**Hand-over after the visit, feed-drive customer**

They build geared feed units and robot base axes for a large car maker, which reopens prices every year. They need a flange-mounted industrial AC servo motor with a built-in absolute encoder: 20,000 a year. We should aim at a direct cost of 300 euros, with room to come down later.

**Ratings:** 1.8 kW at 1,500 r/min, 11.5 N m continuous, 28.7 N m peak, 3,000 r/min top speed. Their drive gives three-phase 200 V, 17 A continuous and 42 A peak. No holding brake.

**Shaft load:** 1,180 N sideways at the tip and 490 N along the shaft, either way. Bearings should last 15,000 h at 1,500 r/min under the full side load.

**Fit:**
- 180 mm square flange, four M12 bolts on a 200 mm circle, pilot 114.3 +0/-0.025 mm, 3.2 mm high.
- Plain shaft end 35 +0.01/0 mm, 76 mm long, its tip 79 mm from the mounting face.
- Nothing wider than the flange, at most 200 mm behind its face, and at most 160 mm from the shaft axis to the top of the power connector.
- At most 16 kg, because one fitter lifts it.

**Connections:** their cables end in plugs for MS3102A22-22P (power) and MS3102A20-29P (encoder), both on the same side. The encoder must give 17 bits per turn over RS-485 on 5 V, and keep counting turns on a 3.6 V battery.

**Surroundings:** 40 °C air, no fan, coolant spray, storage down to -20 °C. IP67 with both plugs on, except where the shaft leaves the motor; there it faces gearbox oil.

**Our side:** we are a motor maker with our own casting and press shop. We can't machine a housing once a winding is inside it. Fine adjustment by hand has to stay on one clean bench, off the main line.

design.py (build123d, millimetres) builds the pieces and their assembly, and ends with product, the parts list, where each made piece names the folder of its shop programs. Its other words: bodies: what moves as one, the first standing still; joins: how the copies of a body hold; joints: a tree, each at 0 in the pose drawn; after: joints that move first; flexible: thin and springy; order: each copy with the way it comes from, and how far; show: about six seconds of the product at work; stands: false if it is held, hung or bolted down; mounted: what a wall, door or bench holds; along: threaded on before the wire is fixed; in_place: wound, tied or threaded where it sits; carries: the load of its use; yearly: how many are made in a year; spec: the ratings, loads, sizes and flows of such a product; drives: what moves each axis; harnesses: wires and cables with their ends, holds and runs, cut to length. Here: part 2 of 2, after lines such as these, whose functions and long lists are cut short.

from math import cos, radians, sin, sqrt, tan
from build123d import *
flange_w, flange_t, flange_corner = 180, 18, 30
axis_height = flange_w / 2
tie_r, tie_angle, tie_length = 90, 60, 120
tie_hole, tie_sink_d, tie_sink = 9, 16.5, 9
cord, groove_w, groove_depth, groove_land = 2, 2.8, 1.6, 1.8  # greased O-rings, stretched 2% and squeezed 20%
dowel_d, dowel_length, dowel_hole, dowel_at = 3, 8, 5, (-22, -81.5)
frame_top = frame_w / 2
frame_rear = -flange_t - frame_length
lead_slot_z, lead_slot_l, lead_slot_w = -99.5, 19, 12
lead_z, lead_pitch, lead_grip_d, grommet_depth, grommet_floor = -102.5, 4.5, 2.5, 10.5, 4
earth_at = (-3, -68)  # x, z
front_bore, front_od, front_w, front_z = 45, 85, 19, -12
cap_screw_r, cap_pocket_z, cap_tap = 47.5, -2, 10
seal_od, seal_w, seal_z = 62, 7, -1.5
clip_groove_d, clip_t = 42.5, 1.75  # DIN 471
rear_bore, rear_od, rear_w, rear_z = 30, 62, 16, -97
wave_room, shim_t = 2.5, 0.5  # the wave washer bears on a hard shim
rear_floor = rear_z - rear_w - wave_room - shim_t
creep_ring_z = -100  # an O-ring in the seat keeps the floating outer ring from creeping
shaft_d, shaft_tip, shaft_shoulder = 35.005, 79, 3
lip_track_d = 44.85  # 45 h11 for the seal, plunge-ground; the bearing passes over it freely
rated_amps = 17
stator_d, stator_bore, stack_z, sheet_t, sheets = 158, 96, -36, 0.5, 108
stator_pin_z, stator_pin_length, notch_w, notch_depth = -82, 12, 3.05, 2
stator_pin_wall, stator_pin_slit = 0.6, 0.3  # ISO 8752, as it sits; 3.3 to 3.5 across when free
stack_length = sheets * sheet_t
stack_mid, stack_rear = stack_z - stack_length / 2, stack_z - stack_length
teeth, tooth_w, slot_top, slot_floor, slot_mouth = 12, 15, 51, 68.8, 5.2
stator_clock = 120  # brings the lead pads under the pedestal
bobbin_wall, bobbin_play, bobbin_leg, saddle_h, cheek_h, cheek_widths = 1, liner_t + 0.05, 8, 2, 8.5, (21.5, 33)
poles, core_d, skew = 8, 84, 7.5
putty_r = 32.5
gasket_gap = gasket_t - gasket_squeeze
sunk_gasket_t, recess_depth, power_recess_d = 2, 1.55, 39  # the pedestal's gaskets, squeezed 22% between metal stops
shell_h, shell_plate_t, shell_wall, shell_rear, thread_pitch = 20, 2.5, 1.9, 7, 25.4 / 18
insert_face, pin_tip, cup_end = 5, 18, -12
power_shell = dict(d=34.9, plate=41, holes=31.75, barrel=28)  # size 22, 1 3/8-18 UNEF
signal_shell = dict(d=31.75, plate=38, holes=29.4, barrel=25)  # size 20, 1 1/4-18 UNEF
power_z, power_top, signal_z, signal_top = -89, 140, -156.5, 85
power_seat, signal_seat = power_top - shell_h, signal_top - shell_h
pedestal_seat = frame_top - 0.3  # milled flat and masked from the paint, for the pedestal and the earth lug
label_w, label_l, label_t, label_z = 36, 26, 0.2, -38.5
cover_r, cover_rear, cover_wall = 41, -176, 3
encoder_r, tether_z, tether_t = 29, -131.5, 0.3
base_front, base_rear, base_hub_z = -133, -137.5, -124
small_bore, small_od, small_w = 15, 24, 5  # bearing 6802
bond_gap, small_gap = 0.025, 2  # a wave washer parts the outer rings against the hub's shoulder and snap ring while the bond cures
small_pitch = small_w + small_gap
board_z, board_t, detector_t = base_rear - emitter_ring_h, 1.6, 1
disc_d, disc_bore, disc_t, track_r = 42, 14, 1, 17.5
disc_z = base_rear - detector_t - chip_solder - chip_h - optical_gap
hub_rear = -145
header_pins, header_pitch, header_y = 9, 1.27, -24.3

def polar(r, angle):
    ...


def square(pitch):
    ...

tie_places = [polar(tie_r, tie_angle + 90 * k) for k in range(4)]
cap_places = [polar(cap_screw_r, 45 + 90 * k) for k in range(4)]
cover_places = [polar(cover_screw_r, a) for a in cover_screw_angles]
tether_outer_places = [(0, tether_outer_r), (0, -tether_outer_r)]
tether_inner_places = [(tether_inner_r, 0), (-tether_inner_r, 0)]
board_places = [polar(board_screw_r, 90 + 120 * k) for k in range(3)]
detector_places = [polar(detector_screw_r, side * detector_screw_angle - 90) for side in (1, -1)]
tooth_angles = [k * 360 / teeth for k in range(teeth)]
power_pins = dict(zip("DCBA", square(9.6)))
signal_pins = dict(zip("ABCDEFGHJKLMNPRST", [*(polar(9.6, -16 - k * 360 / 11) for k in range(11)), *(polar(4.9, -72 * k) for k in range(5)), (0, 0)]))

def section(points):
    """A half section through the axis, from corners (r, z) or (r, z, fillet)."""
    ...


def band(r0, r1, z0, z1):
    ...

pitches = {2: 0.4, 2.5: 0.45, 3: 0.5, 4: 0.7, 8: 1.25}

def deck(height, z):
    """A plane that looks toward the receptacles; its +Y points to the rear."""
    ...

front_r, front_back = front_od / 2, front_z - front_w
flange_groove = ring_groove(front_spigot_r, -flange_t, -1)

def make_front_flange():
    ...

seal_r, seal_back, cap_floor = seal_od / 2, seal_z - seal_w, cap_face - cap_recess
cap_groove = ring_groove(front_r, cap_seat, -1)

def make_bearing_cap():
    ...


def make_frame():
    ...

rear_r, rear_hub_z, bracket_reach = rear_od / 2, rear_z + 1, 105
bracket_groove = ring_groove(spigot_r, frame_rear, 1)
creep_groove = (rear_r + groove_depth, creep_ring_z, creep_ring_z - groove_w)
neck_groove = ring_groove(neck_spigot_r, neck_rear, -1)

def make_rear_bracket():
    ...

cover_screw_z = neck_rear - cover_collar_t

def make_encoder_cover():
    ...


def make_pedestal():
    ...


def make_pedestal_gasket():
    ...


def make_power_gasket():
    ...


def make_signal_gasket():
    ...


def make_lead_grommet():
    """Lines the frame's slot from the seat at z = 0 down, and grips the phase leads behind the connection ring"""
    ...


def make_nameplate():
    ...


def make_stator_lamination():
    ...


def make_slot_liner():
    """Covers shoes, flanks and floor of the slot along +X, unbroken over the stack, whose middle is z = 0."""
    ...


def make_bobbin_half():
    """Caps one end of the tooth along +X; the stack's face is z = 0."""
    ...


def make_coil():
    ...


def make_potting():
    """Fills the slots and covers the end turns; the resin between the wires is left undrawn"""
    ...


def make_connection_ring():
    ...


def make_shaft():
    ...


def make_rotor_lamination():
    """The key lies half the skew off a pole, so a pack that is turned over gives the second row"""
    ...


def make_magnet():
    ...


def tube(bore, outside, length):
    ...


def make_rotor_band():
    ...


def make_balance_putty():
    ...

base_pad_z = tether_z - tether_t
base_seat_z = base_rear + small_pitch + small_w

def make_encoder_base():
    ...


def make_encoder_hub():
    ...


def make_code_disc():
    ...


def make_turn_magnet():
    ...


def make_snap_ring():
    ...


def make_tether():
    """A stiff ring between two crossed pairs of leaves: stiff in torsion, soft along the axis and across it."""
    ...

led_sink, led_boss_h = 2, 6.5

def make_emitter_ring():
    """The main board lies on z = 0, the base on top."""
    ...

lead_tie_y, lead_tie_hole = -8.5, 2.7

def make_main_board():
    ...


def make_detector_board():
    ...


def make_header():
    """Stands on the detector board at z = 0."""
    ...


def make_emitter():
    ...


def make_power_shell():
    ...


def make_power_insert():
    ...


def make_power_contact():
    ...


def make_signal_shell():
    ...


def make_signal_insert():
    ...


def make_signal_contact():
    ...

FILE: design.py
def bearing_rings(bore, outside, width, corner, balls=0):
    """A sealed ball bearing, standing on z = 0: the inner ring with the balls, and the outer ring with the seals."""
    r0, r1 = bore / 2, outside / 2
    a, b, sunk = r0 + 0.3 * (r1 - r0), r1 - 0.25 * (r1 - r0), width / 25
    pitch_r, ball_r = (a + b) / 2, 0.3 * (r1 - r0)
    with BuildPart() as inner:
        revolve(section([(r0, 0, corner), (a, 0), (a, width), (r0, width, corner)]), Axis.Z)
        if balls:
            with Locations(*((*polar(pitch_r, 90 + 360 * k / balls), width / 2) for k in range(balls))):
                Sphere(ball_r)
    with BuildPart() as outer:
        revolve(section([(a + 0.1, sunk), (b, sunk), (b, 0), (r1, 0, corner), (r1, width, corner), (b, width), (b, width - sunk), (a + 0.1, width - sunk)]), Axis.Z)
        if balls:
            revolve(band(a, b, sunk + 1, width - sunk - 1), Axis.Z, mode=Mode.SUBTRACT)
            with Locations((0, 0, width / 2)):
                Torus(pitch_r, ball_r + 0.02, mode=Mode.SUBTRACT)
    return inner.part, outer.part


def make_oil_seal():
    """Open toward z = 0, the side of the machine's oil; the shaft enters from the back, along the lip's shallow flank."""
    lip = lip_track_d / 2 - 0.15
    with BuildPart() as seal:
        revolve(section([(seal_r, 0, 0.6), (seal_r, seal_w, 0.4), (lip + 1, seal_w), (lip + 1, 3.5), (lip, 2), (lip + 1.2, 1),
                         (lip + 2.8, 1), (lip + 2.8, seal_w - 1.5), (seal_r - 1.8, seal_w - 1.5), (seal_r - 1.8, 0)]), Axis.Z)
        with Locations((0, 0, 2.3)):
            Torus(lip + 3.1, 0.8)  # garter spring
    return seal.part


def make_circlip():
    r = clip_groove_d / 2
    with BuildPart() as clip:
        with BuildSketch():
            with Locations((0, -1)):
                Circle(r + 3.7)
            with Locations((-4, r + 3), (4, r + 3)):
                Circle(3.2)
                Circle(1.25, mode=Mode.SUBTRACT)
            Circle(r, mode=Mode.SUBTRACT)
            Rectangle(2.4, 2 * r, align=(Align.CENTER, Align.MIN), mode=Mode.SUBTRACT)
        extrude(amount=clip_t)
    return clip.part


def wave_washer(radii, t, room):
    """Four waves, pressed 0.1 into both seats."""
    steps, rise = 32, (room + 0.2 - t) / 2
    rims = [Edge.make_spline([(*polar(r, 360 * k / steps), rise - 0.1 + rise * cos(radians(4 * 360 * k / steps))) for k in range(steps)], periodic=True) for r in radii]
    with BuildPart() as washer:
        add(Solid.extrude(Face.make_surface_from_curves(*rims), (0, 0, t)))
    return washer.part


def make_wave_washer():
    return wave_washer((rear_r - 4, rear_r - 0.5), 0.6, wave_room)


def make_encoder_wave_washer():
    return wave_washer((small_od / 2 - 1.5, small_od / 2 - 0.2), 0.2, small_gap)


def make_bearing_shim():
    return tube(50, rear_od - 0.3, shim_t)


def o_ring(bore_r):
    with BuildPart() as ring:
        Torus(bore_r + cord / 2, cord / 2)
    return ring.part


def cap_screw(size, length):
    head, key = {4: (7, 3), 8: (13, 6)}[size]
    with BuildPart() as screw:
        revolve(section([(0, -length), (0.42 * size, -length), (size / 2, 0.08 * size - length), (size / 2, 0), (head / 2, 0), (head / 2, size, 0.1 * size), (0, size)]), Axis.Z)
        with BuildSketch(Plane.XY.offset(size)):
            RegularPolygon(key / 2, 6, major_radius=False)
        extrude(amount=-0.55 * size, mode=Mode.SUBTRACT)
    return screw.part


def pan_screw(size, length):
    head, high = {2: (4, 1.6), 2.5: (5, 2.1), 3: (5.6, 2.4), 4: (8, 3.1)}[size]
    with BuildPart() as screw:
        revolve(section([(0, -length), (0.38 * size, -length), (size / 2, 0.12 * size - length), (size / 2, 0), (head / 2, 0), (head / 2, high, 0.55 * high), (0, high)]), Axis.Z)
        with BuildSketch(Plane.XY.offset(high)):
            Rectangle(head / 2, size / 5)
            Rectangle(size / 5, head / 2)
        extrude(amount=-0.55 * high, mode=Mode.SUBTRACT)
    return screw.part


def make_earth_washer():
    return tube(4.3, 9, washer_t)


def make_lock_washer():
    return tube(4.3, 8, lock_washer_t)  # DIN 6798, its serrations pressed flat


def dowel_pin(length):
    with BuildPart() as dowel:
        Cylinder(dowel_d / 2, length, align=(Align.CENTER, Align.CENTER, Align.MIN))
        chamfer(dowel.edges().filter_by(GeomType.CIRCLE), 0.3)
    return dowel.part


def make_stator_pin():
    with BuildPart() as pin:
        add(dowel_pin(stator_pin_length))
        with BuildSketch():
            Circle(dowel_d / 2 - stator_pin_wall)
            Rectangle(stator_pin_slit, dowel_d, align=(Align.CENTER, Align.MIN))
        extrude(amount=stator_pin_length, mode=Mode.SUBTRACT)
    return pin.part


# ---------------------------------------------------------------- Assembly

motor = Location(Plane((0, 0, axis_height), x_dir=(0, 1, 0), z_dir=(1, 0, 0)))


def ahead(z, x=0, y=0, turn=0):
    """A place on the motor, facing the shaft end."""
    return motor * Location((x, y, z), (0, 0, turn))


def astern(z, x=0, y=0, turn=0):
    """The same, turned over about Y to face the rear."""
    return ahead(z, x, y, turn) * Location((0, 0, 0), (0, 180, 0))


def above(height, z, x=0, y=0):
    return motor * Location(deck(height, z)) * Location((x, y, 0))


def point(place):
    return [round(v, 2) for v in place.position]


ring_z = stack_rear - cheek_h
lug_t, lock_washer_t, washer_t = 0.8, 0.5, 0.8
lug_seat = pedestal_seat + lock_washer_t  # the serrated washer lies under the lug and bites the bare frame

if __name__ == "__main__":
    stator_sheet, rotor_sheet, bobbin, coil, magnet = make_stator_lamination(), make_rotor_lamination(), make_bobbin_half(), make_coil(), make_magnet()
    power_contact, signal_contact, dowel, putty, liner = make_power_contact(), make_signal_contact(), dowel_pin(dowel_length), make_balance_putty(), make_slot_liner()
    front_inner, front_outer = bearing_rings(front_bore, front_od, front_w, 1.1, balls=10)
    rear_inner, rear_outer = bearing_rings(rear_bore, rear_od, rear_w, 1, balls=9)
    small_inner, small_outer = bearing_rings(small_bore, small_od, small_w, 0.3)
    tie_bolt, cap_bolt, cover_screw, long_screw = cap_screw(8, tie_length), cap_screw(4, 12), pan_screw(4, 20), pan_screw(3, 40)
    short_screw, tether_screw, board_screw, detector_screw = pan_screw(3, 8), pan_screw(3, 5), pan_screw(2.5, 18), pan_screw(2, 5)
    pole_angles = [90 + k * 360 / poles for k in range(poles)]

    assembly = Compound(children=[
        motor * make_frame(),  # Frame-1
        motor * make_front_flange(),  # Front flange-1
        motor * make_bearing_cap(),  # Bearing cap-1
        motor * make_rear_bracket(),  # Rear bracket-1
        motor * make_encoder_cover(),  # Encoder cover-1
        above(pedestal_seat, power_z) * make_pedestal(),  # Pedestal-1
        above(frame_top, label_z) * make_nameplate(),  # Nameplate-1
        *[ahead(-tie_sink, *p) * tie_bolt for p in tie_places],  # Tie bolt
        *[ahead(cap_pocket_z, *p) * cap_bolt for p in cap_places],  # Cap screw
        *[astern(cover_screw_z, *p) * cover_screw for p in cover_places],  # Cover screw
        *[ahead(z - dowel_length / 2, *dowel_at) * dowel for z in (-flange_t, frame_rear)],  # Dowel
        ahead((flange_groove[1] + flange_groove[2]) / 2) * o_ring(flange_groove[0]),  # Flange O-ring-1
        ahead((bracket_groove[1] + bracket_groove[2]) / 2) * o_ring(bracket_groove[0]),  # Frame O-ring-1
        ahead((neck_groove[1] + neck_groove[2]) / 2) * o_ring(neck_groove[0]),  # Cover O-ring-1
        ahead((cap_groove[1] + cap_groove[2]) / 2) * o_ring(cap_groove[0]),  # Cap O-ring-1
        astern(seal_z) * make_oil_seal(),  # Oil seal-1
        *[ahead(stack_rear + k * sheet_t, turn=stator_clock) * stator_sheet for k in range(sheets)],  # Stator lamination
        above(stator_d / 2 - notch_depth + 0.1, stator_pin_z) * make_stator_pin(),  # Stator pin-1
        *[ahead(stack_mid, turn=stator_clock + a + 180 / teeth) * liner for a in tooth_angles],  # Slot liner
        *[ahead(stack_z, turn=stator_clock + a) * bobbin for a in tooth_angles],  # Bobbin half
        *[astern(stack_rear, turn=stator_clock + a + 180) * bobbin for a in tooth_angles],  # Bobbin half
        *[ahead(stack_mid, turn=stator_clock + a) * coil for a in tooth_angles],  # Coil
        ahead(stack_mid, turn=stator_clock) * make_potting(),  # Potting resin-1
        astern(ring_z, turn=stator_clock + 180) * make_connection_ring(),  # Connection ring-1
        motor * make_shaft(),  # Shaft-1
        *[ahead(stack_z - (k + 1) * sheet_t) * rotor_sheet for k in range(sheets // 2)],  # Rotor lamination
        *[astern(stack_mid - k * sheet_t) * rotor_sheet for k in range(sheets // 2)],  # Rotor lamination
        *[ahead(stack_mid + row * stack_length / 4, turn=a + row * skew / 2) * magnet for row in (1, -1) for a in pole_angles],  # Magnet
        ahead(stack_rear) * make_rotor_band(),  # Rotor band-1
        ahead(stack_z, *polar(putty_r, 20)) * putty,  # Balance putty-1
        astern(stack_rear, *polar(putty_r, 250)) * putty,  # Balance putty-2
        ahead(front_back) * front_inner,  # Front bearing inner ring-1
        ahead(front_back) * front_outer,  # Front bearing outer ring-1
        ahead(front_z) * make_circlip(),  # Circlip-1
        ahead(rear_z - rear_w) * rear_inner,  # Rear bearing inner ring-1
        ahead(rear_z - rear_w) * rear_outer,  # Rear bearing outer ring-1
        ahead(rear_floor + shim_t) * make_wave_washer(),  # Wave washer-1
        ahead(rear_floor) * make_bearing_shim(),  # Bearing shim-1
        ahead(creep_ring_z - groove_w / 2) * o_ring(creep_groove[0] - cord),  # Bearing O-ring-1
        above(pedestal_seat, lead_slot_z) * make_lead_grommet(),  # Lead grommet-1
        above(pedestal_seat, power_z) * make_pedestal_gasket(),  # Pedestal gasket-1
        above(power_seat - recess_depth, power_z) * make_power_gasket(),  # Power gasket-1
        above(power_seat, power_z) * make_power_shell(),  # Power receptacle-1
        above(power_seat, power_z) * make_power_insert(),  # Power insert-1
        *[above(power_seat, power_z, *p) * power_contact for p in power_pins.values()],  # Power contact
        *[above(power_seat + shell_plate_t, power_z, *p) * long_screw for p in square(power_shell["holes"])],  # Pedestal screw
        above(pedestal_seat, earth_at[1], earth_at[0]) * make_lock_washer(),  # Earth lock washer-1
        above(lug_seat + lug_t, earth_at[1], earth_at[0]) * make_earth_washer(),  # Earth washer-1
        above(lug_seat + lug_t + washer_t, earth_at[1], earth_at[0]) * pan_screw(4, 8),  # Earth screw-1
        above(signal_seat - gasket_gap, signal_z) * make_signal_gasket(),  # Signal gasket-1
        above(signal_seat, signal_z) * make_signal_shell(),  # Signal receptacle-1
        above(signal_seat, signal_z) * make_signal_insert(),  # Signal insert-1
        *[above(signal_seat, signal_z, *p) * signal_contact for p in signal_pins.values()],  # Signal contact
        *[above(signal_seat + shell_plate_t, signal_z, *p) * short_screw for p in square(signal_shell["holes"])],  # Receptacle screw
        motor * make_encoder_base(),  # Encoder base-1
        motor * make_encoder_hub(),  # Encoder hub-1
        *[ahead(base_rear + k * small_pitch) * small_inner for k in (1, 0)],  # Encoder bearing inner ring
        *[ahead(base_rear + k * small_pitch) * small_outer for k in (1, 0)],  # Encoder bearing outer ring
        ahead(base_rear + small_w) * make_encoder_wave_washer(),  # Encoder wave washer-1
        ahead(base_seat_z) * make_snap_ring(),  # Hub snap ring-1
        astern(disc_z) * make_code_disc(),  # Code disc-1
        ahead(hub_rear) * make_turn_magnet(),  # Turn magnet-1
        astern(hub_rear) * cap_screw(4, 20),  # Hub screw-1
        astern(tether_z) * make_tether(),  # Tether-1
        *[ahead(tether_z, *p) * tether_screw for p in tether_inner_places],  # Tether screw
        *[astern(base_pad_z, *p) * tether_screw for p in tether_outer_places],  # Tether screw
        astern(base_rear) * make_detector_board(),  # Detector board-1
        *[astern(base_rear - detector_t, *p) * detector_screw for p in detector_places],  # Detector screw
        astern(base_rear - detector_t, 0, header_y) * make_header(),  # Pin header-1
        ahead(board_z) * make_emitter_ring(),  # Emitter ring-1
        ahead(board_z + led_sink - 1, 0, -track_r) * make_emitter(),  # Emitter-1
        astern(board_z) * make_main_board(),  # Main board-1
        *[astern(board_z - board_t, *p) * board_screw for p in board_places],  # Board screw
    ])


def copies(name, last, first=1):
    return [f"{name}-{k}" for k in range(first, last + 1)]


def made(name, material, finish, **more):
    return {name: {"folder": name.lower().replace(" ", "_"), "material": material, "finish": finish, **more}}


def put(names, way=None, travel=0):
    step = {"put": [names] if isinstance(names, str) else names}
    return {**step, "from": way, "travel": travel} if way else step


def radial(angle):
    return [0, *polar(1, angle)]


front, rear, up, down = [1, 0, 0], [-1, 0, 0], [0, 0, 1], [0, 0, -1]
black = "#1d1b1c paint"
power_unit = "receptacle MS3102A22-22P, sealed type, 4 contacts, 46 A 500 V"
signal_unit = "receptacle MS3102A20-29P, sealed type, 17 contacts, 13 A"
front_bearing, rear_bearing = "ball bearing 6209-2RS C3 45x85x19", "ball bearing 6206-2RS C3 30x62x16"
stator_sheets, rotor_sheets = copies("Stator lamination", sheets), copies("Rotor lamination", sheets)
rotor_packs = {"front pack": rotor_sheets[:sheets // 2], "rear pack": rotor_sheets[sheets // 2:]}
liners = copies("Slot liner", teeth)
coils, magnets = copies("Coil", teeth), copies("Magnet", 2 * poles)
locked_screws = {
    "Shaft-1": ["Hub screw-1"], "Front flange-1": copies("Cap screw", 4), "Frame-1": copies("Pedestal screw", 4), "Encoder cover-1": copies("Receptacle screw", 4),
    "Rear bracket-1": [*copies("Tie bolt", 4), *copies("Cover screw", 4), *copies("Tether screw", 4, 3)],
    "Encoder base-1": [*copies("Tether screw", 2), *copies("Board screw", 3), *copies("Detector screw", 2)]}
power_cups = {pin: point(above(power_seat + cup_end, power_z, *p)) for pin, p in power_pins.items()}
signal_cups = {pin: point(above(signal_seat + cup_end, signal_z, *p)) for pin, p in signal_pins.items()}
signal_wires = [("+5V", "H", "red", 0.1), ("GND", "G", "black", 0.1), ("PS", "C", "blue", 0.03), ("NPS", "D", "violet", 0.03),
                ("BAT", "T", "orange", 0.001), ("GND", "S", "white", 0.001), ("FG", "J", "green", 0)]


def power_cup(pin):
    return {"on": f"Power contact-{list(power_pins).index(pin) + 1}", "by": "solder", "at": power_cups[pin], "out": down}


def phase_lead(k, phase, pin, colour, lengths, *way):
    """Soldered and sleeved in its cup on the bench, drawn through the grommet as the receptacle goes down, then soldered to its pad."""
    way = [point(ahead(z, x, y)) for x, y, z in way]
    grip = point(ahead(lead_z, (2 - k) * lead_pitch, pedestal_seat - grommet_depth + grommet_floor / 2))
    return {"name": f"Phase {phase}", "after": "Power insert-1",
            "ends": {"cup": power_cup(pin), "ring": {"board": "Connection ring-1", "ref": f"J{k}", "out": rear, "after": "Pedestal screw-1"}},
            "holds": {"grommet": {"by": "Lead grommet-1", "at": grip, "along": down, "after": "Pedestal screw-1"}},
            "runs": [{"via": ["cup", lengths[0], "grommet"], "cover": "shrink"}, ["grommet", lengths[1], *way, "ring"]],
            "wires": [[phase, "cup.1", "ring.1", f"2.5 mm2 {colour} PTFE 600 V", rated_amps]]}


def pack(name, stack, way):
    """Sheets stacked in a fixture, pressed and baked at 200 C until their varnish has bonded them into one block."""
    return {"group": name, "steps": [put(stack[0]), *[put(sheet, way, 5) for sheet in stack[1:]]]}


product = {
    "name": "AC servo motor, 180 mm flange, 1.8 kW",
    "yearly": 20000,
    "pieces": {
        **made("Frame", "aluminium 6063-T6", black),
        **made("Front flange", "aluminium A380", black, inside="aluminium"),  # mounting face and pilot are masked and stay bright too
        **made("Bearing cap", "aluminium A380", "aluminium"),
        **made("Rear bracket", "aluminium A380", black),
        **made("Encoder cover", "aluminium A380", black),
        **made("Pedestal", "aluminium A380", black),
        **made("Nameplate", "PET", "#d5d9d2 plastic"),
        **made("Stator lamination", "electrical steel M400-50A", "steel"),  # strip with self-bonding varnish (Backlack), as for the rotor
        **made("Slot liner", "PET", "#f1ead6 plastic"),
        **made("Bobbin half", "PBT-GF30 V0", "#e4dcc3 plastic"),
        **made("Coil", "copper", "copper"),  # enamelled winding wire, laid by a needle winder
        **made("Connection ring", "FR4", "green plastic"),
        **made("Shaft", "steel C45", "steel"),
        **made("Rotor lamination", "electrical steel M400-50A", "steel"),
        **made("Pedestal gasket", "rubber NBR", "black rubber"),
        **made("Power gasket", "rubber NBR", "black rubber"),
        **made("Signal gasket", "rubber NBR", "black rubber"),
        **made("Lead grommet", "silicone", "#b5532f rubber"),
        **made("Encoder base", "aluminium A380", "aluminium"),
        **made("Encoder hub", "stainless steel 303", "stainless steel"),
        **made("Tether", "stainless spring steel 301", "stainless steel", flexible=True),
        **made("Emitter ring", "PBT-GF30 V0", "black plastic"),
        **made("Detector board", "FR4", "green plastic"),
        **made("Main board", "FR4", "green plastic"),
        "Magnet": {"bought": "arc magnet NdFeB N40SH, R42 x 5 x 26.8, nickel plated", "finish": "nickel", "grams": 27},
        "Rotor band": {"bought": "glass-epoxy banding tape, class F", "finish": "#b9b07a plastic", "material": "glass fibre", "grams": 11},
        "Potting resin": {"bought": "heat-conducting epoxy potting resin, class F", "finish": "#8a5a2b plastic", "material": "epoxy resin", "grams": 300},
        "Balance putty": {"bought": "epoxy balancing putty", "finish": "#4b6f9c plastic", "material": "epoxy", "grams": 0.3},
        "Front bearing inner ring": {"bought": front_bearing, "finish": "steel", "grams": 215},
        "Front bearing outer ring": {"bought": front_bearing, "finish": "steel", "grams": 200},
        "Rear bearing inner ring": {"bought": rear_bearing, "finish": "steel", "grams": 100},
        "Rear bearing outer ring": {"bought": rear_bearing, "finish": "steel", "grams": 100},
        "Encoder bearing inner ring": {"bought": "BEARING 6802"},
        "Encoder bearing outer ring": {"bought": "BEARING 6802"},
        "Circlip": {"bought": "circlip DIN 471 45x1.75", "finish": "blackened steel", "material": "spring steel", "flexible": True},
        "Wave washer": {"bought": "wave spring washer for a 62 bearing, free height 4, 200 N at 2.5", "finish": "blackened steel", "material": "spring steel", "flexible": True},
        "Bearing shim": {"bought": "shim ring DIN 988 50x62x0.5", "finish": "steel", "material": "spring steel"},
        "Encoder wave washer": {"bought": "wave spring washer for a 24 bearing, free height 3, 15 N at 2", "finish": "stainless steel", "material": "spring steel", "flexible": True},
        "Hub snap ring": {"bought": "snap ring (circlip without lugs) SW 15", "finish": "blackened steel", "material": "spring steel", "flexible": True},
        "Oil seal": {"bought": "radial shaft seal 45x62x7", "finish": "black rubber", "material": "rubber NBR", "grams": 14},
        # The O-rings are drawn at the diameters of their grooves
        "Flange O-ring": {"bought": "O-ring NBR 70, 150x2", "finish": "black rubber", "material": "rubber NBR"},
        "Frame O-ring": {"bought": "O-ring NBR 70, 153x2", "finish": "black rubber", "material": "rubber NBR"},
        "Cap O-ring": {"bought": "O-ring NBR 70, 80x2", "finish": "black rubber", "material": "rubber NBR"},
        "Cover O-ring": {"bought": "O-ring NBR 70, 79x2", "finish": "black rubber", "material": "rubber NBR"},
        "Bearing O-ring": {"bought": "O-ring NBR 70, 62x2", "finish": "black rubber", "material": "rubber NBR"},
        "Power receptacle": {"bought": power_unit, "finish": "#55564c paint", "material": "aluminium", "grams": 20},
        "Power insert": {"bought": power_unit, "finish": "black plastic", "material": "plastic", "grams": 8},
        "Power contact": {"bought": power_unit, "finish": "silver", "material": "brass", "grams": 3},
        "Signal receptacle": {"bought": signal_unit, "finish": "#454840 paint", "material": "aluminium", "grams": 18},
        "Signal insert": {"bought": signal_unit, "finish": "black plastic", "material": "plastic", "grams": 6},
        "Signal contact": {"bought": signal_unit, "finish": "silver", "material": "brass", "grams": 0.5},
        "Code disc": {"bought": "chrome-on-glass code disc 42x14x1, 1024 lines and absolute tracks, for the iC-LNB", "finish": "clear", "material": "glass", "grams": 3},
        "Emitter": {"bought": "collimated infrared encoder LED, 850 nm, 50 mA: point source and lens in a 6 mm can, 2 degrees", "finish": "nickel", "grams": 0.5},
        "Turn magnet": {"bought": "ring magnet 20x12x3, bonded NdFeB, magnetised across its diameter", "finish": "dark grey paint", "grams": 3.6},
        "Pin header": {"bought": "board stacker 1x9, 1.27 pitch, 11 high", "finish": "black plastic", "grams": 0.4},
        "Tie bolt": {"bought": f"ISO4762 M8x{tie_length}", "finish": "blackened steel"},
        "Cap screw": {"bought": "ISO4762 M4x12", "finish": "zinc steel"},
        "Hub screw": {"bought": "ISO4762 M4x20"},
        "Cover screw": {"bought": "ISO7045 M4x20", "finish": "blackened steel"},
        "Earth screw": {"bought": "ISO7045 M4x8"},
        "Earth washer": {"bought": "ISO7089 M4"},
        "Earth lock washer": {"bought": "serrated lock washer DIN 6798 A4.3", "finish": "zinc steel", "material": "spring steel"},
        "Pedestal screw": {"bought": "cross-recessed pan head screw DIN 7985, M3 x 40, class 8.8", "finish": "nickel", "material": "steel",
                           "threads": [{"male": True, "d": 3, "pitch": pitches[3], "from": [0, 0, 0], "to": [0, 0, -40]}]},
        "Receptacle screw": {"bought": "ISO7045 M3x8", "finish": "blackened steel"},
        "Tether screw": {"bought": "ISO7045 M3x5"},
        "Board screw": {"bought": "ISO7045 M2.5x18"},
        "Detector screw": {"bought": "ISO7045 M2x5"},
        "Dowel": {"bought": f"ISO2338 {dowel_d}x{dowel_length}"},
        "Stator pin": {"bought": f"slotted spring pin ISO 8752 {dowel_d}x{stator_pin_length}", "finish": "blackened steel", "material": "spring steel"},
    },
    # The bearings' balls are counted with their inner rings
    "bodies": {
        "stator": ["Frame-1"],
        "rotor": ["Shaft-1", *rotor_sheets, *magnets, "Rotor band-1", *copies("Balance putty", 2), "Front bearing inner ring-1", "Rear bearing inner ring-1",
                  "Circlip-1", "Encoder hub-1", *copies("Encoder bearing inner ring", 2), "Hub snap ring-1", "Code disc-1", "Turn magnet-1", "Hub screw-1"],
    },
    "joins": [
        # The sheets of a pack are bonded by their baked varnish, the winding by its potting
        *[[a, b, "glue"] for stack in (stator_sheets, *rotor_packs.values()) for a, b in zip(stack, stack[1:])],
        *[[sheet, "Frame-1", "press"] for sheet in stator_sheets],  # shrunk in, with the frame at 150 C
        *[[sheet, "Shaft-1", "press"] for sheet in rotor_sheets[2:]],  # shrunk on, with the packs at 180 C
        *[[name, "Potting resin-1", "glue"] for name in (*liners, stator_sheets[0], stator_sheets[-1], "Connection ring-1")],
        *[[half, stator_sheets[-1 if k < teeth else 0], "glue"] for k, half in enumerate(copies("Bobbin half", 2 * teeth))],
        *[[coils[k % teeth], half, "glue"] for k, half in enumerate(copies("Bobbin half", 2 * teeth))],
        *[[name, "Connection ring-1", "solder"] for name in coils],
        *[[name, rotor_sheets[sheets // 4 + k // poles * sheets // 2], "glue"] for k, name in enumerate(magnets)],
        *[[name, "Rotor band-1", "glue"] for name in magnets],
        ["Balance putty-1", rotor_sheets[0], "glue"], ["Balance putty-2", rotor_sheets[-1], "glue"],
        ["Front bearing inner ring-1", "Shaft-1", "press"], ["Rear bearing inner ring-1", "Shaft-1", "press"],
        ["Oil seal-1", "Bearing cap-1", "press"],
        *[[name, "Frame-1", "press"] for name in (*copies("Dowel", 2), "Stator pin-1", "Lead grommet-1")],
        *[[name, "Encoder hub-1", "glue"] for name in copies("Encoder bearing inner ring", 2)],
        *[[name, "Encoder base-1", "glue"] for name in copies("Encoder bearing outer ring", 2)],
        ["Code disc-1", "Encoder hub-1", "glue"], ["Turn magnet-1", "Encoder hub-1", "glue"],
        ["Pin header-1", "Detector board-1", "solder"], ["Pin header-1", "Main board-1", "solder"], ["Emitter-1", "Main board-1", "solder"],
        ["Nameplate-1", "Frame-1", "glue"],
        # Medium-strength thread locker, which a driver undoes
        *[[screw, held_in, "glue"] for held_in, screws in locked_screws.items() for screw in screws],
    ],
    "joints": [{"name": "shaft", "type": "hinge", "on": "stator", "moves": "rotor", "at": point(motor), "axis": front}],
    "drives": [{"joint": "shaft", "by": ["Coil-1", "Magnet-1"], "rated": 11.5, "peak": 28.7, "speed": 3000 * 6, "brake": False}],
    # Supplies, all from the outside drive, which also holds the fuses, contactor and stop circuit:
    #   U, V, W  200 V, 17 A rated, 42 A peak: power contacts A, B, C - phase leads - connection ring - coils - star point
    #   PE       power contact D - earth lead - ring lug under its own screw in the frame
    #   +5V      5 V, 0.1 A: signal contacts H, G - encoder lead - main board - transceiver, and by the header the detector, which feeds the emitter
    #   BAT      3.6 V, 10 uA asleep: contacts T, S - main board - only the controller and its two turn sensors
    #   PS, NPS  RS-485 position data at 4 Mbit/s: C, D;  FG  frame: J
    "harnesses": [
        phase_lead(1, "U", "A", "red", (35, 50), (19, 61, -109)),
        phase_lead(2, "V", "B", "white", (36, 35), (0, 62, -109)),
        phase_lead(3, "W", "C", "blue", (30, 50), (-19, 61, -109)),
        {"name": "Earth", "after": "Earth screw-1",
         "ends": {"cup": power_cup("D"), "lug": {"on": "Earth screw-1", "by": "ring M4", "at": point(above(lug_seat, earth_at[1], earth_at[0])), "out": [-0.7, 0.7, 0], "row": up}},
         "runs": [["lug", 48, point(ahead(power_z + 2, 16, frame_top + 3)), "cup"]], "wires": [["PE", "cup.1", "lug.1", "2.5 mm2 green-yellow PTFE 600 V"]]},
        {"name": "Encoder lead", "after": "Hub screw-1",
         "ends": {"board": {"board": "Main board-1", "ref": "J1"},
                  "cups": {"on": "Signal insert-1", "by": "solder", "at": signal_cups["T"], "out": down, "after": "Signal insert-1",
                           "pins": {pin: signal_cups[pin] for _, pin, _, _ in signal_wires}}},
         "holds": {"tie": {"tie": "Main board-1", "at": point(ahead(board_z - board_t - 1.6, 0, lead_tie_y)), "along": down},
                   "dab": {"by": "glue", "on": "Encoder cover-1", "at": point(ahead(cover_rear + cover_wall + 2, 0, 24)), "along": up}},
         "runs": [{"via": ["board", 19, "tie", 90, point(ahead(-158, 8, -26)), point(ahead(-167, 16, -12)), point(ahead(-170, 4, 8)), "dab"], "cover": "twisted"},
                  {"via": ["dab", 34, "cups"], "cover": "shrink"}],
         "wires": [[net, f"board.{k}", f"cups.{pin}", f"AWG26 {colour} PTFE", amps] for k, (net, pin, colour, amps) in enumerate(signal_wires, 1)]},
    ],
    "order": [
        {"group": "wound stator", "steps": [
            pack("stator pack", stator_sheets, front), put("@stator pack"), put(liners, front, 60),
            put(copies("Bobbin half", teeth), front, 15), put(copies("Bobbin half", 2 * teeth, teeth + 1), rear, 15),
            {"put": coils, "in_place": "wound"}, put("Connection ring-1", rear, 15), {"put": ["Potting resin-1"], "in_place": "poured"}]},
        {"group": "cap", "steps": [put("Bearing cap-1"), put("Oil seal-1", front, 20), put("Cap O-ring-1", rear, 15)]},
        {"group": "rotor and flange", "steps": [
            *[pack(name, stack, rear) for name, stack in rotor_packs.items()], put("Shaft-1"), *[put(f"@{name}", rear, 105) for name in rotor_packs],
            *[put(name, radial(90 + k * 360 / poles + (skew / 2 if k < poles else -skew / 2)), 15) for k, name in enumerate(magnets)],
            {"put": ["Rotor band-1"], "in_place": "wound"}, put("Balance putty-1", front, 15), put("Balance putty-2", rear, 15),
            put(["Rear bearing inner ring-1", "Rear bearing outer ring-1"], rear, 45),
            {"group": "flange", "steps": [put("Front flange-1"), put("Flange O-ring-1", rear, 20), put(["Front bearing inner ring-1", "Front bearing outer ring-1"], front, 40)]},
            put("@flange", front, 120), put("Circlip-1", front, 100), put("@cap", front, 100), put(copies("Cap screw", 4), front, 25)]},
        {"group": "encoder", "steps": [
            put("Encoder base-1"), put("Tether-1", front, 15), put(copies("Tether screw", 2), front, 15),
            put(["Encoder bearing inner ring-1", "Encoder bearing outer ring-1"], rear, 20), put("Encoder wave washer-1", rear, 15),
            put(["Encoder bearing inner ring-2", "Encoder bearing outer ring-2"], rear, 20), put("Encoder hub-1", rear, 35), put("Hub snap ring-1", front, 10),
            {"group": "detector", "steps": [put("Detector board-1"), put("Pin header-1", rear, 10)]}, put("@detector", rear, 15),
            # The disc's track is centred to 0.005 under a microscope before its glue is cured; then the detector is set by its signals and screwed down
            put("Code disc-1", rear, 20), put(copies("Detector screw", 2), rear, 20), put("Turn magnet-1", rear, 15),
            put("Emitter ring-1", rear, 20), put("Emitter-1", rear, 15), put("Main board-1", rear, 15), put(copies("Board screw", 3), rear, 25)]},
        {"group": "bracket", "steps": [put("Rear bracket-1"), put("Frame O-ring-1", front, 25), put("Cover O-ring-1", rear, 15),
                                       put("Bearing shim-1", front, 30), put("Wave washer-1", front, 30), put("Bearing O-ring-1", front, 15)]},
        {"group": "power receptacle", "steps": [put(["Power receptacle-1", "Power insert-1", *copies("Power contact", len(power_pins))])]},
        {"group": "cover", "steps": [
            {"group": "signal receptacle", "steps": [put(["Signal receptacle-1", "Signal insert-1", *copies("Signal contact", len(signal_pins))])]},
            put("Encoder cover-1"), put("Signal gasket-1", up, 10), put("@signal receptacle", up, 25), put(copies("Receptacle screw", 4), up, 30)]},
        put("Frame-1"), put("@wound stator", rear, 95), put("Stator pin-1", up, 20), put("Dowel-1", front, 10), put("Dowel-2", rear, 10),
        put("Lead grommet-1", up, 20), put("Earth lock washer-1", up, 10), put("Earth washer-1", up, 10), put("Earth screw-1", up, 15),
        put("Pedestal gasket-1", up, 10), put("Pedestal-1", up, 15), put("Power gasket-1", up, 10),
        put("@power receptacle", up, 25), put(copies("Pedestal screw", 4), up, 60),
        put("@rotor and flange", front, 125), put("@bracket", rear, 45), put(copies("Tie bolt", 4), front, 135),
        # The hub is clamped at any angle: the test stand pulls the rotor onto phase U and stores that angle in the encoder, also after a swap
        put("@encoder", rear, 30), put(copies("Tether screw", 4, 3), rear, 30), put("Hub screw-1", rear, 35),
        put("@cover", rear, 30), put(copies("Cover screw", 4), rear, 55), put("Nameplate-1", up, 10),
    ],
    "show": [{"move": {"shaft": 90}, "seconds": 0.8}, {"move": {"shaft": 180}, "seconds": 0.8}, {"move": {"shaft": -180}, "seconds": 1.4},
             {"move": {"shaft": 1080}, "seconds": 3, "steady": True}],
    "stands": False,
    "mounted": ["Front flange-1"],
    "carries": [{"on": ["Shaft-1"], "newtons": 1180}],
    "spec": {
        "size": [shaft_tip - cover_rear, flange_w, axis_height + power_top], "grams": 14000, "volts": 200, "watts": 1800, "ip": 67,
        "mates": [["Front flange-1", "PCD 200"]],
        "loads": [{"on": "Shaft-1", "newtons": 490, "way": rear}, {"joint": "shaft", "newton_metres": 28.7}],
    },
}
